An integrator that builds virtual-reality and rehabilitation set-ups needs a powered exoskeleton for the right arm, on a free-standing stand. It must follow shoulder, elbow and forearm, report the posture, and push on the hand as a virtual object would. Forearm rotation need only be measured.

Each one goes to a known laboratory, whose volunteers measure 292 mm from shoulder to elbow and 333 mm from elbow to closed hand. Sleeved upper arms are up to 100 mm thick, forearms up to 80 mm. Staff set the stand between wearers, and no single failure may drop it on a wearer. The rooms are dry, and the floors can't be drilled.

The integrator's cabinet supplies 24 V and holds drivers and controller; all leads must end at one connector on the stand. The drives may run only while the wearer allows it, with both hands free. Emergency stops follow ISO 13850, on two channels. The integrator's mechanics adjust and repair it with hand tools.

| Need | Target or limit |
|---|---|
| Yearly volume | 2 |
| Price to the integrator | 40,000 euros |
| Force at the hand | 20 N steady (2 kg), 50 N peak |
| Speed of driven joints | at least 100 deg/s |
| Arm sideways | 0 to 80 deg |
| Arm forward, back | 35, 10 deg |
| Upper-arm twist | 50 deg each way |
| Elbow, driven | straight to 90 deg |
| Forearm rotation | 65 deg each way |
| Wearer's torque against end stops | shoulder 80 N m, twist 40, elbow 50, forearm 12 |
| Shoulder height | 1,280 to 1,520 mm, steps up to 15 |
| Sideways setting | at least 90 mm |
| Foot on the floor | 1.0 x 1.2 m |
| Overall height | 2.1 m |
| Mass | 100 kg |
| Push at shoulder height without tipping | 150 N, any direction |

---

I start at the hand, because it sizes everything above it. The grip is 292 + 333 = 625 mm from the shoulder, so 50 N makes 31 N m there and 20 N makes 12.5. The arm's own weight comes on top. I expect about 4.2 kg beyond the shoulder, centred 0.27 m out, which is 11 N m with the arm level. The sideways joint therefore needs about 24 N m steadily and 42 at peak.

**Where the motors go**

The stand's column takes the 31 N m with under 1 MPa, and mass on it helps against tipping.

A motor at each joint is the simplest drive. But an 80 W gearmotor weighs 0.55 kg, and at the elbow it adds 0.55 x 9.81 x 0.292 = 1.6 N m to a shoulder that already needs nearly all of its 25. So the elbow motor stays on the frame and pulls through sheathed tendons. The other three sit beside their joints and pull open ropes, which have no backlash and little friction.

**Three axes in one shoulder**

The shoulder's axes must meet inside the wearer, so no shaft can lie there. A U-shaped band passes round the outside of the shoulder and swings about a fore-and-aft axis (J1). On its side sits the forward-and-back joint (J2). The upper arm then turns in a ring (J3).

Held only at the rear, the band would load two 7 mm wide bearings with the wearer's full 80 N m about J2. With a pin in front as well, 253 mm away, that becomes 80 / 0.253 = 316 N at each end. The price is a front leg in the arm's path: J2 must stop at 40 degrees forward. The brief asks for 35, so I accept it.

J1's torque reaches the rear pivot as twist in the band. Where it is bare, 8 x 28 mm, 80 N m gives about 164 MPa in shear. That is the yield of 6061 in shear, so the band is 7075, as are arm plate and rod. Nearly all other aluminium is 6061.

Closed rings round the limb need only one four-point thin-section bearing each; open ones would need rollers. A 115 mm bore takes the 100 mm upper arm, and 90 mm takes the forearm. The wearer has to put the hand through both.

**Drives**

All capstans are 22 mm across.

- J1: 5.5 N m from a 74:1 planetary gear, x 4.77 onto a 112 mm wheel, x 0.96 = 25 N m; I allow 45 at peak. Speed is 7000 / 74 / 4.77 rpm, or 119 deg/s.
- J2: it needs about 20 N m steadily. A 120 mm gearmotor would stand far out from the shoulder, so this joint alone gets a flat strain-wave servo, 54 mm long: 7.5 x 3.57 x 0.95 = 25 N m, at 117 deg/s.
- J3: with the elbow bent, 50 N x 0.333 m plus the forearm's weight is about 19 N m. A 35:1 gear and the 154 mm ring are rated at 15 N m, 28 at peak.
- J4: the sheaths bend through about 340 degrees. At a friction of 0.1 they pass 0.55 of the pull, so with a 76 mm pulley 5.5 x 3.17 x 0.55 = 9.6 N m. Steel rope at 0.15 would pass 0.41 and give 7.1, under the 8.7 needed. So this drive has a 2 mm UHMWPE braid in PTFE-lined sheaths.

J1 and J2 have two 1.5 mm steel ropes each way. At J2's peak each pulls 45 / 0.042 / 2 = 536 N, against the 1.3 kN that its swaged stud bears. Each rope ends in its own M3 stud behind a rib in the wheel, where a nut tensions it. The braid can't be swaged, so it has a spliced eye at the capstan and a knot at the pulley.

Through some 350:1 J1 is too hard to push back by hand. A six-axis sensor between rod and grip therefore measures the hand, and the controller moves the arm to suit. The wrist strap is on the sensed side too: 50 N there, 103 mm from the sensor's axis, uses 5.2 of its 6 N m. Forearm rotation has a bearing and a magnetic scale but no motor; tapped holes wait for one.

Hardened dowels end J1, J2 and J4. The worst is J2's: 80 N m at 30 mm is 2.7 kN, on 6 x 4 mm of slot wall, or 111 MPa, where the arm plate's 7075 yields at about 500. J3 ends on flat blocks, J5 on a padded pin.

**A stand that is set by hand**

Powered height would cost a drive that is used once per wearer, so a handwheel winds the carriage up the column. About 26 kg on a 25 mm shaft needs 3.5 N m, plus the sliders' friction, and a 15 N m load brake holds it wherever the wheel is let go. Before anyone is strapped in, an 8 mm pin goes through carriage and column, in one of 25 holes 12.5 mm apart, and the head is let down on it. A broken rope then drops nothing. Sideways, a lead screw moves the frame on four 16 mm bars, and an eccentric bar locks it.

The column is 110 mm square steel tube, which takes the winch's shaft inside. Sixteen acetal sliders run on stainless corner strips, each set by its own screw, so a sawn tube will do if it varies along the travel by less than their 0.1 mm of play, which has to be measured. The feet stand 820 x 960 mm apart.

**Making two a year**

No mould or casting pattern pays over two machines. Plates are milled, rings turned from tube, and the foot welded from box tube; only the grip, a hollow shell, is printed in PA12. The price also makes me repeat pieces: three motor stands and three capstans are alike, one end plate serves both ends of the frame, and one stop block serves both ways when turned over.

**Leads, stops, assembly**

Cables run from a junction board above the shoulder, and straight from the elbow, forearm and force sensors, in hanging loops that take up lift and arm, to one connector with nine glands on the foot. The J3 motor's lead passes through the hollow J2 axle. A three-position pedal under the left foot enables the drives only while half down. One mushroom button is on its hood and one on the column, each with two contacts.

Foot, column and carriage go together first. The shoulder head is built on the bench, held by four M8 to the cross frame's front plate, and goes into the frame with it. The frame's bars are clamped last, with the carriage run to each end. Rings, forearm and grip follow; the elbow's braids are threaded before they are knotted. Drives and tendons lie open, so their nuts and adjusters can be reached with a spanner. Light covers, unscrewed for that work, must keep hair and fingers out of capstans and wheels. In dry rooms I leave out seals.

**Check against the brief**

- Steady force: met on calculation in twist, about 9 of 15 N m. To be tested at the shoulder, where the covers' weight comes on top of 24 of 25 N m, and at the elbow, where 8.7 of 9.6 N m rests on the assumed sheath friction. Where it falls short, the wheel must grow; both joints have speed to spare.
- Peak force: met in twist, 19 of 28 N m; not shown at the shoulder, where 42 of 45 leaves 3 for the covers, nor at the elbow. Lifting with the forearm level takes 18.7 N m there, and a 72 mm pulley would give only 18.5. The 76 mm one gives 18.5 x 76 / 72 = 19.5 N m. That is to be tested too: at a sheath friction of 0.11 it falls to 18.4, which would call for a larger pulley.
- Speed: met, 117 deg/s at the slowest joint.
- Posture: all five joints have a sensor, but the forearm's scale is incremental, and how it finds its zero at each start has yet to be worked out.
- Ranges: met. Sideways -10 to 90 degrees, forward 40, twist 60 each way, forearm 75 each way. Back is 15, because the column stands behind the hanging arm, and at 30 the J3 motor would pass the lock's handwheel by only about 8 mm with the arm half raised. The elbow reaches 95, because near 110 the rings would close to about 7 mm. The controller halts both joints 2 degrees short of these slot ends, which leaves 13 back and 93 at the elbow.
- Wearer's torque: stops met on calculation; the whole load path is to be tested.
- Fit: met, with bores of 115 and 90 mm for arms of 100 and 80. The lengths can't be adjusted.
- Height: met, 1,250 to 1,550 mm in steps of 12.5. Sideways: met, 102 mm.
- Foot: met, 900 x 1,068 mm, or about 1,140 with the pedal's lead; the hanging leads bow out some 0.3 m further to the side. With the head wound down their loops reach the floor, so they need a holder, which isn't drawn yet. Overall height: met, 1,875 mm.
- Mass: not shown. I estimate 85 to 95 kg, of which 10 are ballast against tipping, but without the covers; all pieces have to be added up.
- Tipping: met on calculation, and to be tested. The push makes up to 233 N m; without ballast 75 kg, centred about 0.36 m inside the outer feet, resists 265, less some 20 with the arm raised and the frame run out. That would spare only 12, so a steel bar, 60 x 30 x 710 mm, is screwed into the inner foot rail before the feet's bosses are welded in. Its 10 kg add 10 x 9.81 x 0.82 = 80 N m, which spares 92.
- Single failure of the lift: missed as long as staff can forget the pin, since a broken rope then drops the head. A switch with two contacts, in series with the column's button, must keep the drives off until the pin is home. Its place beside the pin, and a lead that follows the lift to the button's box, have yet to be worked out.
- Guarding of capstans and wheels: missed. The covers have yet to be shaped so that they clear the moving band, arm, ropes and leads.
- 24 V and one connector: met. The elbow, forearm and force sensors need 5 V, which the cabinet doesn't supply, so a converter in the connector's housing makes it from the 24 V, and passes it to the cabinet as the reference for the elbow and force signals. Enabling and emergency stops: to be tested with the cabinet.
- Hand tools: met for adjusting and for changing drives and tendons. Pressed pins and bearings need a press, so a screw clamp with sleeves must go with each machine; the parts list lacks it so far. The twist sensor's shaft is slit and slightly spread, so that it plugs into the J3 drive; glued in, it couldn't be changed. The force sensor still can't: the glued grip hides its M6 screw, so the grip's end needs a hole for the key.
- Price: not costed, which must be done before release. The hand-set stand, planetary gears and repeated pieces serve it.

Some weak spots remain. Forward reach ends at 40 degrees. The joints have no brakes, so the arm sinks after a stop; how fast has to be measured, and brakes added if that can hurt the wearer.

The model that follows has neither the covers nor the lift pin's switch yet, and both hold up its release.

design.py (build123d, millimetres) builds the pieces and their assembly, and ends with product, the parts list, where each made piece names the folder of its shop programs. Its other words: bodies: what moves as one, the first standing still; joins: how the copies of a body hold; joints: a tree, each at 0 in the pose drawn; stops: copies that meet at the end of a range; couples: gears, screws, belts and cables; cables: drawn only; order: each copy with the way it comes from, and how far; show: about six seconds of the product at work; yearly: how many are made in a year; spec: the ratings, loads, sizes and flows of such a product; drives: what moves each axis; tools: tool points with their payload. Part 1 of 5:

FILE: design.py
"""Five-axis right-arm exoskeleton with tendon drives, on a column stand that is set by hand."""
from functools import cache
from math import acos, asin, atan2, ceil, cos, degrees, pi, radians, sin, tan
from typing import NamedTuple

from build123d import *


# x runs to the wearer's left (inboard), -y forward. The shoulder's pieces are drawn about the shoulder centre,
# the forearm's about the elbow centre, the column's about its own axis.

# ---------------------------------------------------------------- axes
SHOULDER_HEIGHT, UPPER_ARM, FOREARM = 1450, 292, 333
POSE = {"J1": -4, "J2": 6, "J3": 19, "J4": 48, "J5": 0}  # from the arm hanging straight, thumb forward
RANGE = {"J1": (-10, 90), "J2": (-15, 40), "J3": (-60, 60), "J4": (0, 95), "J5": (-75, 75)}  # J2 stops before an arm 100 thick meets the front pivot
LIFT_RANGE = (-200, 100)

# ---------------------------------------------------------------- fits and standard sizes
LEAD_IN, SLIP, RUN, TIGHT = 0.5, 0.03, 0.05, 0.04
DOWEL_OVER, DOWEL_UNDER = 0.005, 0.02  # a hardened m6 dowel over its size; the undersize reamer for one that nothing shuts in
PITCH = {2.5: 0.45, 3: 0.5, 4: 0.7, 5: 0.8, 6: 1, 8: 1.25, 10: 1.5, 12: 1.75}
CLEARANCE = {2.5: 2.9, 3: 3.4, 4: 4.5, 5: 5.5, 6: 6.6, 8: 9, 10: 11}
CAP_HEAD = {2.5: 4.5, 3: 5.5, 4: 7, 5: 8.5, 6: 10, 8: 13, 10: 16}
COUNTERBORE = {3: 6, 4: 8, 5: 9.5, 6: 11, 8: 14}
KEY = {2.5: 2, 3: 2.5, 4: 3, 5: 4, 6: 5, 8: 6, 10: 8}
CAP, BUTTON, SUNK, GRUB = "ISO4762", "ISO7380", "ISO10642", "ISO4026"
PARALLEL_KEY = {10: (3, 20, 1.8, 1.4), 14: (5, 16, 3, 2.3)}  # DIN 6885 A, by shaft: width, length, depth in the shaft and in the hub
KEY_PRESS = 0.02  # the seat in the shaft is P9
DRILL_POINT = tan(radians(20)) / 2  # height of a 140 degree point, a mm of diameter

# bearings: bore, outside, width
SMALL_BEARING, CAPSTAN_BEARING, ELBOW_BEARING, HUB_BEARING, J1_BEARING = (8, 16, 5), (10, 22, 6), (12, 24, 6), (20, 42, 12), (30, 42, 7)
SMALL_LIP, CAPSTAN_LIP, RING_PRESS, RING_PLAY = 13.5, 19, 0.015, 0.06  # small outer rings sit in N7 seats, the arm bearing's slides in
ARM_BEARING, WRIST_BEARING = (127, 139.7, 6.35), (101.6, 114.3, 6.35)

# ---------------------------------------------------------------- foot and column
COLUMN_X, COLUMN_Y = 197, 347
RAIL_W, RAIL_H, RAIL_WALL, RAIL_R = 80, 40, 3, 6
RAIL_X, RAIL_Y, RAIL_Z = 410, (-620, 440), 45
BALLAST = (60, 30, 710)  # 10 kg in the inner rail, against tipping outward
MEMBER_Y, FOOT_INSET, BOSS_D, BOSS_PROUD, FOOT_M = 60, 50, 24, 3, 12
PAD_SIDE, PAD_T, FLANGE_T, FLANGE_BOLTS, DRAIN_D = 190, 15, 12, 76, 90
PAD_Z = RAIL_Z + RAIL_H
COLUMN_SIDE, COLUMN_WALL, COLUMN_R = 110, 4, 8
COLUMN_Z = (PAD_Z + PAD_T + FLANGE_T, 1870)
STRIP_LEG, STRIP_T, STRIP_FROM, STRIP_SCREW = 30, 4, 1045, 39
STRIP_OUT = COLUMN_SIDE / 2 + STRIP_T
CAP_SIDE, CAP_T, CAP_SPIGOT, CAP_DEPTH = 120, 5, 101, 14
SHEAVE_D, SHEAVE_W, SHEAVE_HUB, SHEAVE_Y, SHEAVE_Z, SHEAVE_BORE, SHEAVE_SHOULDER = 84, 12, 3.8, -28, 1820, 10, 16
SHEAVE_SLOT, SHEAVE_SLOT_FROM, LIFT_ROPE = 20, 1772, 2
HANGER_X, HANGER_W = (10, 32), 30
KEEPER_T, KEEPER_GAP, KEEPER_Y = 14, 0.6, (-CAP_SIDE / 2, 26)
WINCH_Z, WINCH_D, WINCH_TIP, WINCH_STUB, WINCH_END = 975, 25, 12, 14, 212
WINCH_BUSHES = ((WINCH_TIP, 18, 12), (WINCH_D, 32, 20))  # bore, outside, length
BRAKE_D, BRAKE_Y, BRAKE_FLANGE, BRAKE_FLANGE_T, BRAKE_ROTOR, BRAKE_SOCKET = 54, (59, 103), (60, 88), 8, 30, 24
LUG_Y, LUG_T, LUG_POSTS = 131.5, 6, [(20, 34), (20, -34)]
INDEX_D, INDEX_R, INDEX_ANGLE, INDEX_HOLES, INDEX_PIN, INDEX_T, INDEX_HUB = 104, 42, 140, 12, 8, 6, 28
STOP_BUTTON_Z, STOP_SLEEVE, ROPE_WINDOW = 990, (16, 14), 32
STOP_BOX, STOP_BOX_H, STOP_BOX_BASE, STOP_BOX_WALL, STOP_BOX_FIX, STOP_GLAND = 68, 53, 27, 2.5, (20, 27), 22
RIVET_NUT = {5: (7, 10, 1, 12, 5.5), 6: (9, 13, 1.5, 16.5, 6.5)}  # hole, head, its height, length under it, thread
P_CLIP = {5: (10, 1.2, 10.5, 4), 6: (10, 1.2, 11, 4), 12: (12, 1.4, 14, 4), 18: (12, 1.4, 17, 5)}  # by cable: width, band, cable to screw, screw
TIE_W, TIE_T, TIE_HEAD, TRUNK_BUNDLE = 3.6, 1.2, (4.6, 6.4, 6.2), 18
PEDAL_AT, PEDAL_BASE, PEDAL_SIZE, PEDAL_H, PEDAL_HINGE, PEDAL_SWING = (340, -200), (132, 170), (90, 120), 34, (53, 26), 7  # by the wearer's left foot
HOOD_H, HOOD_L, HOOD_T, HOOD_R, HOOD_BOX = 125, 144, 3, 18, 30
CLINCH_NUT = {4: (5.4, 7.9), 5: (6.4, 8.7)}  # hole, body

# ---------------------------------------------------------------- lift carriage and cross frame
PLATE_T = 12
CARRIAGE_IN, CARRIAGE_H, CARRIAGE_Y = 62, 170, (-103, 119)
SLIDER_D, SLIDER_T, SLIDER_AT, SLIDER_POCKET, SLIDER_PLAY, GIB_L = 20, 7, (46, 70), 5.5, 0.1, 16
SLIDER_BACK = STRIP_OUT + SLIDER_PLAY + SLIDER_T
SAFETY_PIN, SAFETY_GRIP, SAFETY_PLAY, SAFETY_Z, SAFETY_PITCH = 8, 25, 0.1, -66, 12.5  # a ball lock pin through carriage and column, clear of the rope and the winch
BAR_D, BAR_Y, BAR_Z, BAR_BUSH, BAR_FLOAT = 16, 87, 34, (16, 22, 16), 0.3
FRAME_X, FRAME_Y, FRAME_H = (-80, 330), (206, 480), 172
LEAD_Y, LEAD_D, LEAD_PITCH, LEAD_JOURNAL, LEAD_X = 448, 12, 3, 10, (-166, 200)
LEAD_NUT_D, LEAD_BUSH_D, LEAD_FLANGE, LEAD_FLANGE_T, LEAD_NOSE, LEAD_BOLTS = 18, 18, 36, 5, 20, 13.5
LOCK_D, LOCK_JOURNAL, LOCK_THROW, LOCK_Y, LOCK_Z, LOCK_END = 16, 10, 1.5, 233, -10, -122
LOCK_ANGLE, LOCK_STOP_R, LOCK_PAD, LOCK_POST = 12, 12.5, (20, 12), 20  # shut, the eccentric stands so far past its centre
BUFFER_D, BUFFER_H, BUFFER_Y, BUFFER_THREAD = 20, 15, 352, 6
BUFFER_POST = 130  # ends the slide while the arm, up to 15 degrees behind the plumb line, still swings clear of the column
CROSS_RANGE = (COLUMN_X + CARRIAGE_IN + PLATE_T + BUFFER_H - FRAME_X[1], COLUMN_X - CARRIAGE_IN - PLATE_T - BUFFER_H - BUFFER_POST - FRAME_X[0])

# ---------------------------------------------------------------- fixed shoulder
SUPPORT_X, SUPPORT_Z, SUPPORT_BOLTS = (35, 135), (-42, 72), (85, 10, 40)  # middle x, middle z, half the square
BEAM_X, BEAM_Z = (73, 113), (72, 108)
REAR_Y, REAR_X, REAR_Z = (165, 183), (-60, 135), (-55, 105)
BRIDGE_X, BRIDGE_Z, ARCH_Y, ARCH_TOP, ARCH_R = (63, 73), (-14, 97), (-55, 108), 77, 32
LEG_Y, LEG_TOP_X, LEG_WAIST_X, LEG_RIB, LEG_BOSS_R, PIN_SEAT, PIN_HEAD = (-94, -82), 16, 28, 11, 14, 10, (15, 3)
GUARD_T, GUARD_X = 8, (84, 103)
UPRIGHT_X, UPRIGHT_Z, UPRIGHT_T = (0, 70), (60, 156), 10
SHELF_X, SHELF_Y, SHELF_Z, SHELF_T, SHELF_TOP, SHELF_LIP, SHELF_R = (-78, 16), (128, 196), 120, 2, 170, -96, 2
BOARD_AT, BOARD_SIZE, BOARD_HOLES, BOARD_T, BOARD_POST, STANDOFF_D = (-29, 162), (86, 64), (38.5, 27.5), 1.6, 6, 4.2
# J1 to J4 serve the joints of their names, J5 takes the motor trunk and J6 the signals; no two are of one size
PLUGS = {"J1": (-22, -17, 4), "J2": (-22, 0, 6), "J3": (24, -17, 5), "J4": (24, 0, 3), "J5": (-24, 17, 7), "J6": (16, 17, 10)}  # x, y, ways a row
GLANDS, GLAND_PITCH, GLAND_TOP, SOCKET_L = 9, 16.5, 68, 152
PLUG_PITCH, PLUG_W, PLUG_H = 4.2, 9.6, 24

# ---------------------------------------------------------------- tendon drives: heights count from the plate that carries the motor
# J1 to J3: prestretched stainless wire rope 7x49, which breaks at 1.4 kN. J4: UHMWPE braid, 4 kN, in PTFE-lined sheaths.
ROPE, BRAID, ROPE_AT, ROPE_CHANNEL = 1.5, 2, (5, 13), (2.5, 15.5)
TENDON = {"J1": (ROPE, 2, 1), "J2": (ROPE, 2, 1.25), "J3": (ROPE, 1, 2), "J4": (BRAID, 1, 1.5)}  # each way: diameter, ropes side by side, turns that never leave the capstan
CAPSTAN_D, CAPSTAN_FLANGE, CAPSTAN_DRUM, CAPSTAN_H, CAPSTAN_COLLAR, POT_SHAFT = 22, 25, (2, 19), 22, 12, 4
NIPPLE_D, NIPPLE_R, NIPPLE_AT, NIPPLE_ANGLES, LEAD_OUT, LEAD_OUT_W = 4, 8.2, (3, 18), (90, 270), 50, 2.5
CLEAT_SIZE, CLEAT_R, CLEAT_CORE, CLEAT_RAMP, EYE_PLAY = (6, 2), 9.6, 6.1, 4, 0.6  # the elbow's capstan takes spliced eyes
CAPSTAN_TURN = 90
CAPSTAN_PLAY = 0.4  # before the outboard bearing, so that the stand's screws put no thrust on the gearhead
STAND_H, STAND_WALL, STAND_BACK, STAND_SCREW = 29, 6, (15, 26), (10.5, 21)
MOTOR_D, MOTOR_PILOT, MOTOR_BOLTS, MOTOR_SHAFT, MOTOR_SHOULDER = 32, 18, 13, 10, 12
GEARHEAD_L, ADAPTER_L, CAN_L, BRUSH_CAP_L, ENCODER_L, ENCODER_D = 22, 20, 48, 14, 16, 26
SERVO_SIDE, SERVO_GEAR_L, SERVO_D, SERVO_MOTOR_L, SERVO_TAIL, SERVO_BOLTS, SERVO_SEAM = 46, 18, 43, 22, (25, 14), 18, 8
J1_MOTOR, J2_MOTOR, J4_MOTOR = (46, 76), (62, -4), (40, 132)
J3_MOTOR_R, J3_MOTOR_ANGLE = 106, 140  # degrees from +x: on the outer rear side, which the bent forearm doesn't reach at the end of outward twist
WHEEL_D = {"J1": 112, "J2": 84, "J3": 154, "J4": 76}
WHEEL_GAP, WHEEL_W = 1, 15
# Each tendon leaves its wheel's rim over a ramp, runs along a chord through a rib, and is held behind the rib.
SEAT_DROP, SEAT_RIB, SEAT_FLOORS, SEAT_RAMP, SEAT_R = 4.5, 7, (1.7, 5.9), 10, 3.1  # chord under the rim; floors under the chord, before and behind the rib
SEAT_SPREAD = {"J1": 30, "J2": 46, "J3": 19, "J4": -8}  # degrees to either side of the wheel's anchor
SEAT_LANES = {"J1": (ROPE_AT, ROPE_AT), "J2": (ROPE_AT, ROPE_AT), "J3": ([sum(ROPE_AT) / 2],) * 2, "J4": (ROPE_AT[:1], ROPE_AT[1:])}  # each way, the heights of its ropes
SEAT_ROOM, RUN_OUT = 4, 20  # for a nut driver, beside a lane; the ramp's way out through the rim
STUD_M, STUD_THREAD, STUD_SWAGE, STUD_TIP, STUD_HOLE, STUD_NUT = 3, 15, 11, 8, 3.2, (5.5, 4)  # as drawn, the tip stands 8 behind the rib
KNOT_D, KNOT_L, KNOT_HOLE, KNOT_LEAD_IN = 6, 7, 2.5, 0.6
PAD_PIN, STOP_H, STOP_SHANK, STOP_PLAY, STOP_SLOT = 7, 5, (4, 6), 0.3, 4.6  # a padded pin on the forearm ring, blocks on the upper ring, hardened dowels elsewhere
STOP_DOWEL = {"J1": (6, 16), "J2": (6, 16), "J4": (8, 12)}
STOP_R = {"J1": 38, "J2": 30, "J3": 73.5, "J4": 28, "J5": 60.5}
STOP_BLOCK_R, STOP_BLOCK_H, STOP_BLOCK_END, STOP_BLOCK_HOLES = (68, 77), 10, 38, (20, 27, 34)  # degrees from the saddle's middle, at the stop: end; screw, dowel, screw
NUT_M, NUT_D, NUT_H, SCALE_H = 20, 32, 6, 6
READER_D, READER_T, READER_R = 34, 8, 34

# ---------------------------------------------------------------- J1 and the gimbal band
BAND_Z, BAND_X, BAND_FRONT, BAND_REAR, BAND_R = (-3, 25), (-72, -64), (-80, -72), (134, 148), (56, 45)
FRONT_LUG, REAR_LUG, LUG_BEVEL, CABLE_WAY, CABLE_HOLE, CABLE_Z = 13, 16, 5, 14, 26, -20
J1_SPIGOT, J1_SPIGOT_IN, J1_SHOULDER, J1_LIP, J1_LIP_T, J1_COVER_T = 20, 5, 34, 38.5, 4, 3
J1_ANCHOR, J1_STOP, J1_WINDOWS = 279, 207, (22, 37, (0, 108, 180, 252))  # degrees from +x toward +z; diameter, circle, degrees from the anchor
SIDE_X, SIDE_PAD, SIDE_Y, SIDE_Z = (-84, -72), -92, (-36, 44, 94), (-28, 26)
BLOCK_HALF, BLOCK_BACK, BLOCK_PILLAR = 24, 31, (-18, -13.5, 17)

# ---------------------------------------------------------------- J2 and the upper arm
AXLE_FLANGE, AXLE_FLANGE_T, AXLE_SHOULDER, AXLE_BORE = 45, 4, 24, 13
HUB_W, HUB_SPIGOT, HUB_LIP, HUB_LIP_T, HUB_BOLTS, J2_ANCHOR = 20, 49, 37, 2, 30.5, 180  # anchor: degrees from +y toward +z
ARM_X, ARM_HEAD_D, ARM_HALF, ARM_END = (-93, -85), 76, 18, -136
SADDLE_FLAT, SADDLE_Z, SADDLE_FOOT_X, SADDLE_FOOT_T = -65, (-141, -47), (-107, -79), 6
LEDGE_Z, LEDGE_OUT, LEDGE_IN, LEDGE_KNEE, J3_ANCHOR = (-156, -146), 27, 17, 38, 305  # outward and inward from the motor; anchor: degrees from +x
SADDLE_HOLES, SADDLE_EYE = [(-78, -76), (-78, -96), (-78, -116)], (-59, 18, 12)  # eye: middle, height, width
SLEEVE_D, SLEEVE_BORE, SLEEVE_MOUTH, SLEEVE_TOP, SLEEVE_CUT, SLEEVE_SLOPE = 132, 115, 119, -74, (4, -120), 44
RING_TOP, RING_FLANGE, RING_END, RING_BORE, RING_RECESS, RING_FLAT = -147, -173, -190, 121, (136, -159), 64
RING_GROOVE, RING_GROOVE_DEPTH = (-154, -151), 0.75
ARM_PLUG_T, ARM_PLUG_Y, ARM_PLUG_Z = 12, (38, 58), (-192, -156)
CLAMP_T, CLAMP_SCREWS, CLAMP_PINCH = 3, 8, 0.15

# ---------------------------------------------------------------- elbow
OUTER_X, OUTER_HALF, OUTER_HEAD, OUTER_STEP, OUTER_R, OUTER_RIB = (-81, -73), 17, 12, -257, 24, 3
OUTER_RIB_END, OUTER_PANEL = -247, (-254, -225)
INNER_X, INNER_HALF, INNER_R = (66, 74), 9, 16
ELBOW_PIN_HEAD, ELBOW_LIP, ELBOW_LIP_T, ELBOW_SHIM = (15, 2), 21.5, 1.5, 14.5
J4_ANCHOR, J4_STOP, J4_TANGENTS = 238, 80, (30, 270)  # degrees from +y toward +z; the flexor leaves downward, so that its sheath passes under the J3 motor
FORK_Y, FORK_TOP, FORK_LUG, ADJUSTER_AT = 34, 20, (12, 10), (54, 40)
ADJUSTER_M, ADJUSTER_IN, ADJUSTER_OUT, ADJUSTER_BORE, LINER_BORE = 6, 17, 14, 3.2, 2.4  # each screws out by 11
SHEATH_STOP_X, SHEATH_STOP_H, SHEATH_STOP_L, SHEATH_STOP_BOLTS, SHEATH_AT = (6, 18), 18, 46, 19, (8.5, 12.5)

# ---------------------------------------------------------------- forearm
CHEEK_X, FORE_OUT, FORE_HALF, FORE_FROM, FORE_WAIST = (-57, -50), -71, 20, -45, -70
STAY_X, STAY_FOOT, STAY_HALF = (58, 65), 69, 11
HOUSING_D, HOUSING_TOP, HOUSING_LIP, HOUSING_LIP_T, HOUSING_CLAMP, HOUSING_BEVEL = 140, -100, 110.5, 6, (138, 4), 2.5
HOUSING_END = HOUSING_TOP - HOUSING_LIP_T - WRIST_BEARING[2]
CUFF_BORE, CUFF_MOUTH, CUFF_NECK, CUFF_D, CUFF_RIM = 90, 110, 106, 134, 118
CUFF_Z = (HOUSING_END - HOUSING_CLAMP[1] - WHEEL_GAP, -134, -141)
TAPE_Z, TAPE_T = (-131, -120), 1
ROD_D, ROD_Y, ROD_Z, ROD_FLAT = 12, 67, (-346, -136), 63
ROD_CLAMP_Y, ROD_CLAMP_HALF, ROD_SOCKET, ROD_CLAMP_END = (55, 77), 17, 17, -170
ROD_SLIT = 1  # along the clamp's inner side
FOOT_Y, FOOT_Z, FOOT_HALF = 51, (-346, -286), 13
GRIP_SECTION, GRIP_CAP, GRIP_Y = (24, 34), (26, 38), (-60, -42)
SENSOR_D, SENSOR_L, SENSOR_BOLTS, SENSOR_LEAD, GRIP_CORE = 25, 22, 9.5, 5, (18, 55)
SKIRT_SECTION, SKIRT_Y, SKIRT_GAP = (31, 34), (44, 27, 13), 1  # the grip's skirt keeps the hand off the force sensor
REST_W, REST_T, REST_Y, REST_WALL, REST_R = 18, 6, (43, 49), (16, 21), 3.1  # the wrist rest carries the strap from the sensor's far face
STRAP_Z, STRAP_W, STRAP_T, STRAP_HALF, STRAP_TOP, STRAP_LAP, STRAP_WASHER = -230, 22, 1.5, 29, -20, (-4, 22), (3.2, 14, 0.8)
STRAP_Y = (STRAP_TOP, REST_Y[1] + STRAP_T)

# ---------------------------------------------------------------- frames
X, Y, Z = Vector(1, 0, 0), Vector(0, 1, 0), Vector(0, 0, 1)


def at(point, way, x_way=None):
    """A place at point, with its z along way."""
    return Plane(origin=point, z_dir=way, x_dir=x_way).location


def polar(r, angle):
    return r * cos(radians(angle)), r * sin(radians(angle))


HERE = Location()
COLUMN = Pos(COLUMN_X, COLUMN_Y, 0)
CARRIAGE = COLUMN * Pos(0, 0, SHOULDER_HEIGHT)
SHOULDER = Pos(0, 0, SHOULDER_HEIGHT)
GIMBAL = SHOULDER * Rot(0, POSE["J1"], 0)
UPPER = GIMBAL * Rot(-POSE["J2"], 0, 0)
TURNING = UPPER * Rot(0, 0, POSE["J3"])
ELBOW = Pos(0, 0, -UPPER_ARM)
FORE = TURNING * ELBOW * Rot(-POSE["J4"], 0, 0)
HAND = FORE * Rot(0, 0, POSE["J5"])

# each drive: on its plate, z toward the motor, y toward the stand's wall
DRIVE = {"J1": at((J1_MOTOR[0], REAR_Y[0], J1_MOTOR[1]), -Y, X), "J2": at((SIDE_PAD, *J2_MOTOR), -X, Z),
         "J3": at((*polar(J3_MOTOR_R, J3_MOTOR_ANGLE), LEDGE_Z[0]), -Z, (*polar(1, J3_MOTOR_ANGLE + 90), 0)),
         "J4": at((J4_MOTOR[0], FRAME_Y[0] + PLATE_T, J4_MOTOR[1]), -Y, -Z)}
# each wheel: level with that plate, x toward its anchor, midway between the seats of its tendons
WHEEL = {"J1": at((0, REAR_Y[0], 0), -Y, (cos(radians(J1_ANCHOR)), 0, sin(radians(J1_ANCHOR)))),
         "J2": at((SIDE_PAD, 0, 0), -X, (0, *polar(1, J2_ANCHOR))), "J3": at((0, 0, LEDGE_Z[0]), -Z, (*polar(1, J3_ANCHOR), 0)),
         "J4": at((OUTER_X[1], 0, 0), X, (0, *polar(1, J4_ANCHOR)))}
J1_SHAFT, AXLE = at((0, REAR_Y[0], 0), Y, X), at((SIDE_X[0], 0, 0), -X, Y)
J1_READER = at((0, REAR_Y[1] + J1_COVER_T, -READER_R), Y, -X)
J2_READER = at((ARM_X[0] - HUB_W, 0, -READER_R), -X, -Y)
J3_POT = DRIVE["J3"] * at((0, 0, LEDGE_Z[0] - LEDGE_Z[1]), -Z, -X)
LEDGE_CORNERS = [tuple((DRIVE["J3"] * Pos(*p)).position)[:2] for p in ((ARM_HALF, LEDGE_OUT), (-ARM_HALF, LEDGE_OUT), (-ARM_HALF, -LEDGE_IN))]
LEDGE_EDGE = LEDGE_CORNERS[0][0]
ARM_PLUG_X = (LEDGE_EDGE - 1 - ARM_PLUG_T, LEDGE_EDGE - 1)
J4_POT = at((INNER_X[1], 0, -UPPER_ARM), X, Y)
WINCH = at((0, -COLUMN_SIDE / 2, WINCH_Z), Y, X) * Rot(0, 0, -INDEX_ANGLE)
INDEX = WINCH * Pos(0, 0, COLUMN_SIDE / 2 + LUG_Y + LUG_T + 0.2)
LEAD_BUSH = at((FRAME_X[0] - PLATE_T, LEAD_Y, 0), -X, Z)
BOARD = Pos(*BOARD_AT, SHELF_Z + SHELF_T + BOARD_POST)
STOP_BUTTON = at((COLUMN_SIDE / 2, 0, STOP_BUTTON_Z), X, Y)
PEDAL = Pos(PEDAL_AT[0] - COLUMN_X, PEDAL_AT[1] - COLUMN_Y, 0) * Rot(0, 0, 180)
LOCK_SEAT = at((0, -CARRIAGE_IN - PLATE_T, LOCK_Z), -Y)
SAFETY_SEAT = at((-CARRIAGE_IN - PLATE_T, 0, SAFETY_Z), -X, Y)
SENSOR = at((0, FOOT_Y, -FOREARM), -Y, X)
TRUNK_TIES = [at((-170, 158, 98), (-5, -1, -6), Vector(1, -5, 0)), at((-307, 100, -244), (-5, -2, -10), Vector(2, -5, 0))]
# each cable clip: its size and its place, with x toward its screw
CLIPS = {"trunks": (18, at((SHELF_LIP + 8, 182, SHELF_TOP), Z, -Y)), "gimbal": (12, at((SHELF_LIP + 8, 151, SHELF_TOP), Z, -Y)),
         "side rear": (6, at((SIDE_X[1], 80, CABLE_Z), X, Z)), "side front": (6, at((SIDE_X[1], 36, CABLE_Z), X, Z)), "stay": (5, at((STAY_X[1], 5, -55), X, -Y)),
         "elbow": (6, at((INNER_X[1], 11, 31 - UPPER_ARM), X, -Y)), "forearm": (5, at((FORE_OUT, 11, -58.5), -X, Z)),
         "column top": (6, at((COLUMN_SIDE / 2, 0, 820), X, Y)), "column foot": (6, at((COLUMN_SIDE / 2, 0, 330), X, Y))}


# ---------------------------------------------------------------- screws and dowels: each set stands once, for its holes and its copies
class Set(NamedTuple):
    kind: str
    d: float
    length: float
    places: list  # screws: under the head; dowels: at their middle

    def on(self, *frames):
        return self._replace(places=[f * p for f in frames for p in self.places])

    def within(self, frame):
        return self.on(frame.inverse())


def row(kind, d, length, way, points):
    return Set(kind, d, length, [at(p, way) for p in points])


def circle_of(kind, d, length, way, r, z, count=CLAMP_SCREWS):
    return row(kind, d, length, way, [(*polar(r, (k + 0.5) * 360 / count), z) for k in range(count)])


def dowels(d, length, way, points):
    return row("ISO2338", d, length, way, points)


def clip_screw(name):
    d, place = CLIPS[name]
    _, band, reach, screw = P_CLIP[d]
    return row(BUTTON, screw, 8, Z, [(reach, 0, 2 * band)]).on(place)


BOTH = (-1, 1)
SENSES = (1, -1)  # the lower tendon winds anticlockwise from its capstan to its seat, the upper one clockwise
QUARTERS = [Rot(0, 0, 90 * k) for k in range(4)]
TURN_OVER = Rot(0, 180, 0)
FRAME_MIDDLE = Pos(sum(FRAME_X) / 2, 0, 0)
FAR_END = FRAME_MIDDLE * TURN_OVER * FRAME_MIDDLE.inverse()
FRAME_OUT, WALL = FRAME_X[0] - PLATE_T, COLUMN_SIDE / 2

FLANGE_SCREWS = row(CAP, 10, 25, Z, [(FLANGE_BOLTS, FLANGE_BOLTS, COLUMN_Z[0])]).on(*QUARTERS)
STRIP_SCREWS = Set(SUNK, 4, 8, [at(p, way) for z in (STRIP_FROM + 20, COLUMN_Z[1] - 25) for p, way in (((STRIP_OUT, STRIP_SCREW, z), X), ((STRIP_SCREW, STRIP_OUT, z), Y))])
CAP_SCREWS = Set(BUTTON, 5, 12, [at((WALL, 0, COLUMN_Z[1] - CAP_DEPTH / 2), X), at((21, WALL, COLUMN_Z[1] - CAP_DEPTH / 2), Y)])
HANGER_SCREWS = row(CAP, 5, 20, Z, [(sum(HANGER_X) / 2, SHEAVE_Y + 8 * s, COLUMN_Z[1] - 3) for s in BOTH])
KEEPER_SCREWS = row(SUNK, 4, 12, Z, [(0, y, COLUMN_Z[1] + CAP_T) for y in (-52, 12)])
SAFETY_HOLES = [at((-WALL, 0, SHOULDER_HEIGHT + SAFETY_Z + LIFT_RANGE[0] + k * SAFETY_PITCH), -X) for k in range(round((LIFT_RANGE[1] - LIFT_RANGE[0]) / SAFETY_PITCH) + 1)]
RIVET_FACE = WALL + RIVET_NUT[6][2]
LIFT_STOPS = row(CAP, 6, 35, Y, [(0, RIVET_FACE + STOP_SLEEVE[1], SHOULDER_HEIGHT + end + s * (CARRIAGE_H + STOP_SLEEVE[0]) / 2) for s, end in zip(BOTH, LIFT_RANGE)])
LUG_SCREWS = row(CAP, 6, 100, Y, [(x, LUG_Y + LUG_T, WINCH_Z + z) for x, z in LUG_POSTS])
BRAKE_FACE = RIVET_FACE + BRAKE_FLANGE_T
BRAKE_SCREWS = row(CAP, 6, 35, Y, [(-x, BRAKE_FACE, WINCH_Z + z) for x, z in LUG_POSTS])
COLUMN_NUTS = [at((p.position.X, WALL, p.position.Z), Y) for p in LIFT_STOPS.places + LUG_SCREWS.places + BRAKE_SCREWS.places]
BUTTON_SCREWS = row(CAP, 4, 8, Z, [(STOP_BOX_FIX[0] * s, STOP_BOX_FIX[1] * s, STOP_BOX_WALL) for s in BOTH]).on(STOP_BUTTON)
INDEX_SCREW = row(GRUB, 6, 8, X, [(INDEX_HUB / 2, 0, 19)])
SOCKET_Y = -180  # the base connector on the outer rail
SOCKET_Z = PAD_Z + RIVET_NUT[5][2]
SOCKET_SCREWS = row(CAP, 5, 20, Z, [(0, SOCKET_Y + (SOCKET_L / 2 + 7) * s, SOCKET_Z + 5) for s in BOTH])
RAIL_NUTS = [Pos(0, p.position.Y, PAD_Z) for p in SOCKET_SCREWS.places]
BALLAST_SCREWS = Set(BUTTON, 6, 16, RAIL_NUTS)  # the inner rail has the same two holes, and no connector

CARRIAGE_SCREWS = row(CAP, 6, 20, -X, [(-CARRIAGE_IN - 5.5, s * (CARRIAGE_IN + PLATE_T / 2), t * 48) for s in BOTH for t in BOTH])
CARRIAGE_DOWELS = dowels(5, 16, X, [(-CARRIAGE_IN, -CARRIAGE_IN - PLATE_T / 2, 20 * s) for s in BOTH])
FACE_GIBS = row(GRUB, 8, GIB_L, -Y, [(SLIDER_AT[0] * s, -SLIDER_BACK - GIB_L, SLIDER_AT[1] * t) for s in BOTH for t in BOTH])  # each sets one slider's play
SIDE_GIBS = FACE_GIBS.on(QUARTERS[3])
NUT_SCREWS = row(CAP, 4, 12, -X, [(-CARRIAGE_IN - PLATE_T - LEAD_FLANGE_T, LEAD_Y - COLUMN_Y, LEAD_BOLTS * s) for s in BOTH])
ROPE_END = row("", 6, 12, Z, [(0, -CARRIAGE_IN - PLATE_T / 2, CARRIAGE_H / 2)])
BARS = [(COLUMN_Y + s * BAR_Y, t * BAR_Z) for s in BOTH for t in BOTH]
BAR_SCREWS = row(BUTTON, 8, 25, -X, [(FRAME_OUT, y, z) for y, z in BARS])
BUFFER_SCREWS = row(BUTTON, 6, 16, -X, [(FRAME_OUT + 1.5, BUFFER_Y, BAR_Z * s) for s in BOTH])
FRONT_SCREWS = row(BUTTON, 6, 25, -X, [(FRAME_OUT, FRAME_Y[0] + PLATE_T / 2, z) for z in (-66, -40, 40, 66)])
BACK_SCREWS = row(BUTTON, 6, 25, -X, [(FRAME_OUT, FRAME_Y[1] - PLATE_T / 2, 66 * s) for s in BOTH])
FRONT_DOWELS, BACK_DOWELS = (dowels(5, 16, X, [(FRAME_X[0], y, 22 * s) for s in BOTH]) for y in (FRAME_Y[0] + PLATE_T / 2, FRAME_Y[1] - PLATE_T / 2))
LOCK_PIN = dowels(4, 28, X, [(0, 0, -4.5)])  # its two ends meet the stop, shut and open
LOCK_STOP_ANGLE = degrees(asin(LOCK_PIN.d / LOCK_STOP_R))
LOCK_STOP = dowels(LOCK_PIN.d, 20, X, [(FRAME_OUT + 10, *polar(LOCK_STOP_R, LOCK_ANGLE + LOCK_STOP_ANGLE))]).on(Pos(0, LOCK_Y, LOCK_Z))
BUSH_SCREWS = row(CAP, 3, 12, Z, [(LEAD_BOLTS * s, 0, LEAD_FLANGE_T) for s in BOTH])

SUPPORT_SCREWS = row(CAP, 8, 50, Y, [(SUPPORT_BOLTS[0] + s * SUPPORT_BOLTS[2], FRAME_Y[0] + PLATE_T, SUPPORT_BOLTS[1] + t * SUPPORT_BOLTS[2]) for s in BOTH for t in BOTH])
SUPPORT_DOWELS = dowels(6, 36, Y, [(x, (REAR_Y[1] + FRAME_Y[0]) / 2, SUPPORT_BOLTS[1]) for x in (50, 125)])
BEAM_SCREWS = row(CAP, 8, 40, Z, [(sum(BEAM_X) / 2, y, BEAM_Z[1] - 10) for y in (sum(REAR_Y) / 2, (REAR_Y[1] + FRAME_Y[0]) / 2)])
BRIDGE_SCREWS = row(SUNK, 5, 20, -X, [(BRIDGE_X[0], y, 87) for y in (-40, 20, 80, 140)])
BRIDGE_END_SCREWS = row(CAP, 5, 20, Y, [(sum(BRIDGE_X) / 2, REAR_Y[1] - 8, z) for z in (-4, 62)])
BRIDGE_DOWELS = dowels(4, 12, Y, [(sum(BRIDGE_X) / 2, REAR_Y[0], z) for z in (14, 40)])
LEG_SCREWS = row(CAP, 5, 16, -Y, [(sum(BRIDGE_X) / 2 - 1, LEG_Y[0] + 5.5, z) for z in (-4, 88)])
LEG_DOWELS = dowels(4, 10, Y, [(sum(BRIDGE_X) / 2, LEG_Y[1], z) for z in (14, 70)])
GUARD_SCREWS = row(SUNK, 5, 20, -Y, [(sum(BEAM_X) / 2 + 10 * s, LEG_Y[0], sum(BEAM_Z) / 2) for s in BOTH])
UPRIGHT_SCREWS = row(CAP, 6, 20, Y, [(x, FRAME_Y[0] + PLATE_T + UPRIGHT_T, 73) for x in (12, 60)])
SHEATH_STOP_SCREWS = row(CAP, 4, 25, -Y, [(sum(SHEATH_STOP_X) / 2, FRAME_Y[0] + PLATE_T - SHEATH_STOP_H, J4_MOTOR[1] + s * SHEATH_STOP_BOLTS) for s in BOTH])
SHEATH_STOP_DOWEL = dowels(4, 10, -Y, [(sum(SHEATH_STOP_X) / 2, FRAME_Y[0] + PLATE_T, J4_MOTOR[1])])
SHELF_SCREWS = row(BUTTON, 4, 25, Z, [(x, sum(REAR_Y) / 2, SHELF_Z + SHELF_T) for x in (-50, 0)])
BOARD_SCREWS = row(CAP, 3, 8, Z, [(s * BOARD_HOLES[0], t * BOARD_HOLES[1], BOARD_T) for s in BOTH for t in BOTH])

MOTOR_SCREWS = circle_of(CAP, 3, 8, -Z, MOTOR_BOLTS, STAND_H - 2.8, 4)
STAND_SCREWS = row(CAP, 4, 35, Z, [(s * STAND_SCREW[0], STAND_SCREW[1], STAND_H) for s in BOTH])
BLOCK_SCREWS = row(CAP, 4, 35, Z, [(s * SERVO_BOLTS, BLOCK_BACK - 4, STAND_H) for s in BOTH])
STAND_DOWEL = dowels(4, 10, Z, [(0, STAND_SCREW[1], 0)])
NIPPLES = [[at((*polar(NIPPLE_R, a), z), -Z * s) for a in NIPPLE_ANGLES] for s, z in zip(SENSES, NIPPLE_AT)]
EYES = [at((-CLEAT_R, 0, z), -Z * s, Y) for s, z in zip(SENSES, NIPPLE_AT)]
SEATS = {j: [Rot(0, 0, -s * spread) for s in SENSES] for j, spread in SEAT_SPREAD.items()}
TENDON_ENDS = {j: [[turn * at((WHEEL_D[j] / 2 - SEAT_DROP, s * SEAT_RIB, z), Y * s, Z) for z in lanes] for s, turn, lanes in zip(SENSES, SEATS[j], SEAT_LANES[j])] for j in SEATS}  # on the rib's back
READER_SCREWS = row(CAP, 3, 12, Z, [(9 * s, -2, READER_T - 3) for s in BOTH])

J1_WHEEL_SCREWS = row(CAP, 5, 20, Y, [(x, BAND_REAR[1] + 9, z) for x, z in ((-20, 17), (8, 19))])
J1_WHEEL_DOWEL = dowels(5, 12, Y, [(-21, BAND_REAR[1], 4)])
J1_SHAFT_SCREW = row(CAP, 8, 25, -Y, [(0, BAND_REAR[0], 0)])
J1_COVER_SCREWS = row(CAP, 3, 8, Y, [(20 * s, REAR_Y[1] + J1_COVER_T, 20 * t) for s in BOTH for t in BOTH])
SIDE_SCREWS = row(CAP, 5, 14, -X, [(SIDE_X[0] + 5.5, y, 17.5) for y in (-23, 29, 52, 68)])
SIDE_DOWELS = dowels(4, 10, X, [(SIDE_X[1], y, 5) for y in (40, 76)])
AXLE_SCREWS = circle_of(SUNK, 4, 10, Z, 17.5, 0, 4)
HUB_SCREWS = row(CAP, 5, 20, -X, [(ARM_X[0] - HUB_W + 7, *polar(HUB_BOLTS, a)) for a in range(60, 360, 60)])  # the stop's slot lies where a sixth would be
SADDLE_SCREWS = row(CAP, 5, 30, -X, [(ARM_X[0] + 3.5, 7 * s, z) for s in BOTH for z in (-86, -126)])
SADDLE_DOWELS = dowels(4, 28, X, [(-75, 0, z) for z in (-106, -133)])
LEDGE_SCREWS = row(BUTTON, 5, 16, Z, [(-100, 7 * s, LEDGE_Z[1] + SADDLE_FOOT_T) for s in BOTH])
LEDGE_DOWELS = dowels(4, 10, Z, [(-92, 13 * s, LEDGE_Z[1]) for s in BOTH])
ARM_PLUG_SCREWS = row(CAP, 3, 8, -X, [(LEDGE_EDGE - 3, sum(ARM_PLUG_Y) / 2 + 11 * s, sum(LEDGE_Z) / 2) for s in BOTH])
J3_POT_SCREWS = row(CAP, 3, 8, Z, [(14.5 * s, 0, 2) for s in BOTH])
ARM_INNER_SCREWS = circle_of(BUTTON, 3, 8, -Z, (SLEEVE_BORE + ARM_BEARING[0]) / 4, RING_TOP - ARM_BEARING[2] - CLAMP_T)
ARM_OUTER_SCREWS = circle_of(BUTTON, 3, 8, Z, STOP_R["J3"], RING_TOP + CLAMP_T)
OUTER_SCREWS = row(CAP, 4, 20, -Z, [(-69.5, 7.5 * s, RING_FLANGE - OUTER_HEAD) for s in BOTH])
INNER_SCREWS = row(CAP, 4, 20, -Z, [(69.5, 14.5 * s, RING_FLANGE - OUTER_HEAD) for s in BOTH])
OUTER_DOWEL = dowels(3, 8, Z, [(-69.5, 0, RING_FLANGE)])
FORK_SCREWS = row(BUTTON, 4, 20, Y, [(sum(OUTER_X) / 2, FORK_Y, z - UPPER_ARM) for z in (4, 14)])
FORK_DOWEL = dowels(4, 10, Y, [(sum(OUTER_X) / 2, OUTER_R, -4 - UPPER_ARM)])
J4_POT_SCREWS = row(CAP, 2.5, 8, Z, [(4.5 * s, 18, 2) for s in BOTH])
PULLEY_SCREWS = row(SUNK, 4, 16, X, [(CHEEK_X[1], *polar(18, a)) for a in (30, 150, 270)])
ELBOW_END = OUTER_X[1] + WHEEL_GAP + ELBOW_LIP_T + 2 * ELBOW_BEARING[2]
ELBOW_SCREW = row(BUTTON, 6, 10, X, [(ELBOW_END + 1.5, 0, -UPPER_ARM)])
FORE_SCREWS, STAY_SCREWS = (row(CAP, 4, 16, -Z, [(63.5 * side, 10 * s, HOUSING_TOP - 8) for s in BOTH]) for side in BOTH)
FORE_DOWEL, STAY_DOWEL = (dowels(4, 10, Z, [(63.5 * side, 0, HOUSING_TOP)]) for side in BOTH)
WRIST_OUTER_SCREWS = row(CAP, 3, 12, Z, [(*polar(62.5, side + a), HOUSING_TOP - 4) for side in (90, 270) for a in (-60, -20, 20, 60)])  # clear of the links
WRIST_INNER_SCREWS = circle_of(BUTTON, 3, 8, Z, (CUFF_BORE + WRIST_BEARING[0]) / 4, HOUSING_TOP - HOUSING_LIP_T + CLAMP_T)
HEAD_SCREWS = row(CAP, 3, 12, -X, [(FORE_OUT - 5, 7 * s, -82) for s in BOTH])
SPARE_HOLES = row("", 4, 7, -X, [(FORE_OUT, 11 * s, z) for s in BOTH for z in (-48, -60)])  # one takes a cable clip, all a later 20 W forearm drive
TAPE_SCREW = row(BUTTON, 3, 8, -Y, [(0, -CUFF_D / 2 - 2, -127)])
ROD_CLAMP_SCREWS = row(CAP, 4, 20, -Z, [(12.5 * s, 60, CUFF_Z[1] - 12) for s in BOTH])
ROD_SCREWS = row(CAP, 4, 20, Y, [(0, ROD_CLAMP_Y[1], z) for z in (-143, -162)])
GRIP_SCREWS = row(BUTTON, 4, 16, Y, [(0, ROD_Y + 4.5, -FOREARM + z) for z in (0, 22)])
SENSOR_SCREWS = circle_of(CAP, 3, 12, -Z, SENSOR_BOLTS, -7, 4)
REST_DOWEL = dowels(3, 8, Z, [(0, 8, SENSOR_L)])
CORE_SCREW = row(CAP, 6, 70, Z, [(0, 0, SENSOR_L + REST_T + GRIP_CORE[1])])
STRAP_SCREW = row(BUTTON, 3, 8, Y, [(0, STRAP_Y[1] + STRAP_WASHER[2], STRAP_Z)])

STOP_PIN = {"J1": at((polar(STOP_R["J1"], J1_STOP)[0], REAR_Y[0] - WHEEL_GAP, polar(STOP_R["J1"], J1_STOP)[1]), Y),
            "J2": at((SIDE_X[0], STOP_R["J2"], 0), -X), "J4": ELBOW * at((OUTER_X[1], *polar(STOP_R["J4"], J4_STOP)), X),
            "J5": at((0, -STOP_R["J5"], HOUSING_END - HOUSING_CLAMP[1]), -Z)}
STOP_BLOCKS = [Rot(0, 0, -end) * Pos(0, 0, RING_TOP + CLAMP_T + STOP_BLOCK_H / 2) * turn for end, turn in zip(RANGE["J3"], (Rot(180, 0, 0), HERE))]
STOP_BLOCK_AT = [[tuple((block * Pos(*polar(STOP_R["J3"], 180 - a))).position)[:2] for block in STOP_BLOCKS] for a in STOP_BLOCK_HOLES]
STOP_BLOCK_SCREWS = row(BUTTON, 3, 20, Z, [(*p, RING_TOP + CLAMP_T + STOP_BLOCK_H) for p in STOP_BLOCK_AT[0] + STOP_BLOCK_AT[2]])
STOP_BLOCK_DOWELS = dowels(3, 16, Z, [(*p, RING_TOP + CLAMP_T / 2) for p in STOP_BLOCK_AT[1]])
ELBOW_ADJUSTERS = [ELBOW * at((OUTER_X[1] + h, *polar(WHEEL_D["J4"] / 2, a)), (0, *polar(1, a - 90 * s)), X) * Pos(0, 0, out)
                   for s, h, a, out in zip(SENSES, ROPE_AT, J4_TANGENTS, ADJUSTER_AT)]
MOTOR_ADJUSTERS = [at((SHEATH_STOP_X[0], FRAME_Y[0] + PLATE_T - h, J4_MOTOR[1] + s * (CAPSTAN_D + BRAID) / 2), -X) for s, h in zip(SENSES, SHEATH_AT)]


# ---------------------------------------------------------------- features
def sink(places, *rows):
    """A round hole at each place. Rows: (diameter, depth under the place), from the mouth down."""
    points = [(0, 0, -rows[0][1]), *((d / 2, 0, -z) for d, z in rows if d), (0, 0, -rows[-1][1])]
    with Locations(*places):
        add(Solid.revolve(Face(Wire.make_polygon(points)), 360, Axis.Z), mode=Mode.SUBTRACT)


def drill(places, d, depth, blind=False):
    sink(places, (d, 0), (d, depth), *[(0, depth + d * DRILL_POINT)] * blind)


def seat(places, d, depth, lip=0, through=0):
    """A bore with a lead-in and a shoulder; lip is the diameter that goes on through."""
    sink(places, (d + 2 * LEAD_IN, 0), (d, LEAD_IN), (d, depth), *[(lip, depth), (lip, through)] * bool(lip))


def pressed_seat(place, bearing, lip, through):
    seat([place], bearing[1] - RING_PRESS, bearing[2], lip, through)


def clear(screws, sunk=0):
    """Clearance holes, counterbored so far above the head's seat, or countersunk."""
    d, free = screws.d, CLEARANCE[screws.d]
    head = [(2.24 * d, 0), (free, (2.24 * d - free) / 2)] if screws.kind == SUNK else [(COUNTERBORE[d], -sunk), (COUNTERBORE[d], 0), (free, 0)] if sunk else [(free, 0)]
    sink(screws.places, *head, (free, screws.length + 1))


def tap(screws, through=0):
    """Tapped holes: blind, or through what lies so far beyond the tip."""
    d, pitch, tip = screws.d, PITCH[screws.d], screws.length
    core = round(d - pitch + 0.01, 1)
    end = [(d, tip + through)] if through else [(d, tip + 2 * pitch), (core, tip + 2 * pitch), (core, tip + 5 * pitch), (0, tip + 5 * pitch + core * DRILL_POINT)]
    sink(screws.places, (d, -2 * (screws.kind == GRUB)), *end)


def ream(pins, through=0):
    """Dowel holes, on both sides of the joint."""
    d, half = pins.d, pins.length / 2 + 1 + through
    sink(pins.places, (0, -half - d * DRILL_POINT), (d, -half), (d, half), (0, half + d * DRILL_POINT))


def pin_hole(places):
    drill(places, STOP_SHANK[0], STOP_SHANK[1] + 1, blind=True)


def dowel_hole(joint, frame=HERE):
    """For a stop dowel; it goes right through, so that the dowel can be driven out."""
    d, length = STOP_DOWEL[joint]
    drill([frame.inverse() * STOP_PIN[joint]], d - DOWEL_UNDER, length + 2)


def outline(*corners, mode=Mode.ADD):
    """A polygon in the open sketch; a third number rounds that corner."""
    face = Face(Wire.make_polygon([c[:2] for c in corners]))
    for c in corners:
        if len(c) > 2:
            face = face.fillet_2d(c[2], [face.vertices().sort_by_distance(c[:2])[0]])
    add(face if face.normal_at().Z > 0 else -face, mode=mode)


def panel(u, v, r=0, mode=Mode.ADD):
    """A rectangle from u[0] to u[1] and v[0] to v[1] in the open sketch."""
    outline(*((a, b, r)[:3 if r else 2] for a, b in ((u[0], v[0]), (u[1], v[0]), (u[1], v[1]), (u[0], v[1]))), mode=mode)


def stop_slot(joint, start, end):
    """The arc in which a joint's stop pin runs from angle start to angle end."""
    r, pin = STOP_R[joint], PAD_PIN if joint == "J5" else STOP_DOWEL[joint][0]
    play = degrees(STOP_PLAY / r)
    SlotArc(Edge.make_circle(r, start_angle=start + play, end_angle=end - play), pin + 2 * STOP_PLAY)


def half_section(corners):
    """A turned piece's outline as (radius, z). Corners: (diameter, z); a third number chamfers that corner."""
    plain, points = [Vector(c[0] / 2, c[1]) for c in corners], []
    for k, (c, p) in enumerate(zip(corners, plain)):
        ends = [p + (q - p).normalized() * c[2] for q in (plain[k - 1], plain[(k + 1) % len(plain)])] if len(c) > 2 else [p]
        points += [(e.X, e.Y) for e in ends]
    return points


def turned(corners, grooves=()):
    """Revolves an outline about z. Grooves: (diameter of the rope's middle, z, width), round at the bottom."""
    face = Face(Wire.make_polygon([(r, 0, z) for r, z in half_section(corners)]))
    for d, z, width in grooves:
        face = face.cut(Face(Wire.make_circle(width / 2, Plane((d / 2, 0, z), z_dir=Y)))).face()
    add(Solid.revolve(face, 360, Axis.Z))

def tube(bore, d, z0, z1, edge=0.3):
    return [(bore, z0, edge)[:3 if bore else 2], (d, z0, edge), (d, z1, edge), (bore, z1, edge)[:3 if bore else 2]]


def side_view(x):
    """Sketch in (y, z); extrudes toward +x."""
    return Plane.YZ.offset(x)


def front_view(y):
    """Sketch in (x, z); extrudes toward -y."""
    return Plane.XZ.offset(-y)


def span(pair):
    return pair[1] - pair[0]


def about(middle, size):
    return middle - size / 2, middle + size / 2


def keyseat(d, z):
    """For a parallel key in a shaft along z, on its +x side."""
    width, length, depth, _ = PARALLEL_KEY[d]
    with BuildSketch(side_view(d / 2 - depth)) as slot:
        with Locations((0, z)):
            SlotOverall(length, width - KEY_PRESS, rotation=90)
    extrude(slot.sketch, amount=depth, mode=Mode.SUBTRACT)


def keyway(d, z, length):
    """The same in the hub."""
    width, *_, depth = PARALLEL_KEY[d]
    with BuildSketch(Plane.XY.offset(z)) as slot:
        panel((0, d / 2 + depth), about(0, width))
    extrude(slot.sketch, amount=length, mode=Mode.SUBTRACT)


def ramp(rim, floor, r):
    """A flat at floor that is rounded by r into a rim: the angle at which it gets there, and its corners from outside in, as (radial, along the flat)."""
    angle = acos((floor - r) / (rim - r))
    corner = (rim - r) * sin(angle) + r * tan(angle / 2)
    return degrees(angle), [(floor - RUN_OUT * sin(angle), corner + RUN_OUT * cos(angle)), (floor, corner, r)]


def seat_ramp(joint):
    r = WHEEL_D[joint] / 2
    return ramp(r - TENDON[joint][0] / 2 + 0.1, r - SEAT_DROP - SEAT_FLOORS[0], SEAT_RAMP)


def tendon_seats(joint, frame=HERE):
    """Each way, two notches in a wheel's rim leave a rib with a closed hole for each rope. They stop short of the hub's outer face and of the arm bearing's seat."""
    r, (_, corners) = WHEEL_D[joint] / 2, seat_ramp(joint)
    front, back = (r - SEAT_DROP - floor for floor in SEAT_FLOORS)
    for s, turn, lanes, ends in zip(SENSES, SEATS[joint], SEAT_LANES[joint], TENDON_ENDS[joint]):
        low, high = lanes[0] - SEAT_ROOM, WHEEL_GAP + WHEEL_W + 1 if joint == "J3" else lanes[-1] + SEAT_ROOM
        with BuildSketch(Plane(frame * turn).offset(low)) as notches:
            outline(*((u, -s * t, *rounded) for u, t, *rounded in corners), (front, 0, SEAT_R), (r + 2, 0), (r + 2, -s * corners[0][1]))
            outline((back, s * SEAT_RIB, SEAT_R), (back, s * r), (r + 2, s * r), (r + 2, s * SEAT_RIB))
        extrude(notches.sketch, amount=high - low, mode=Mode.SUBTRACT)
        mouth = [(KNOT_HOLE + 2 * KNOT_LEAD_IN, 0), (KNOT_HOLE, KNOT_LEAD_IN)] if joint == "J4" else [(STUD_HOLE, 0)]
        sink([frame * p for p in ends], *mouth, (mouth[-1][0], SEAT_RIB + SEAT_R))


def drive_seat(joint, thickness, screws=STAND_SCREWS, through=0):
    """What a plate needs to carry a motor stand and the far end of its capstan."""
    pressed_seat(DRIVE[joint], CAPSTAN_BEARING, CAPSTAN_LIP, thickness)
    tap(screws.on(DRIVE[joint]), through)
    ream(STAND_DOWEL.on(DRIVE[joint]))


# ================================================================ foot and column
def box_tube(plane, w, h, wall, r, length):
    with BuildSketch(plane) as section:
        RectangleRounded(w, h, r)
        RectangleRounded(w - 2 * wall, h - 2 * wall, r - wall, mode=Mode.SUBTRACT)
    extrude(section.sketch, amount=length)


RAIL_ENDS = (RAIL_Y[0] + FOOT_INSET, RAIL_Y[1] - FOOT_INSET)
MEMBER_L = 2 * RAIL_X - RAIL_W


def make_foot_rail():
    with BuildPart() as rail:
        box_tube(Plane((0, RAIL_Y[0], RAIL_Z + RAIL_H / 2), X, Y), RAIL_W, RAIL_H, RAIL_WALL, RAIL_R, span(RAIL_Y))
        drill([Pos(0, y, PAD_Z) for y in RAIL_ENDS], BOSS_D + 0.1, RAIL_H)
        drill(RAIL_NUTS, RIVET_NUT[5][0], 2 * RAIL_WALL)
    return rail.part


def make_ballast():
    with BuildPart() as bar:
        with BuildSketch(Plane.XY.offset(PAD_Z - RAIL_WALL)):
            panel(about(0, BALLAST[0]), about(sum(RAIL_ENDS) / 2, BALLAST[2]))
        extrude(amount=-BALLAST[1])
        tap(BALLAST_SCREWS)
    return bar.part


def make_foot_member():
    with BuildPart() as member:
        box_tube(Plane((-MEMBER_L / 2, 0, RAIL_Z + RAIL_H / 2), Y, X), RAIL_W, RAIL_H, RAIL_WALL, RAIL_R, MEMBER_L)
    return member.part


FOOT_BOSS = tube(FOOT_M, BOSS_D, -BOSS_PROUD, RAIL_H + BOSS_PROUD, LEAD_IN)


def make_foot_boss():
    with BuildPart() as boss:
        turned(FOOT_BOSS)
    return boss.part


def make_foot_pad():
    with BuildPart() as pad:
        with BuildSketch(Plane.XY.offset(PAD_Z)):
            panel(about(0, PAD_SIDE), about(0, PAD_SIDE - 14), 8)
            Circle(DRAIN_D / 2, mode=Mode.SUBTRACT)
        extrude(amount=PAD_T)
        tap(FLANGE_SCREWS, through=3)
    return pad.part


def make_column_flange():
    with BuildPart() as flange:
        with BuildSketch(Plane.XY.offset(PAD_Z + PAD_T)):
            panel(about(0, PAD_SIDE), about(0, PAD_SIDE - 14), 8)
            Circle(DRAIN_D / 2, mode=Mode.SUBTRACT)
        extrude(amount=FLANGE_T)
        clear(FLANGE_SCREWS)
    return flange.part
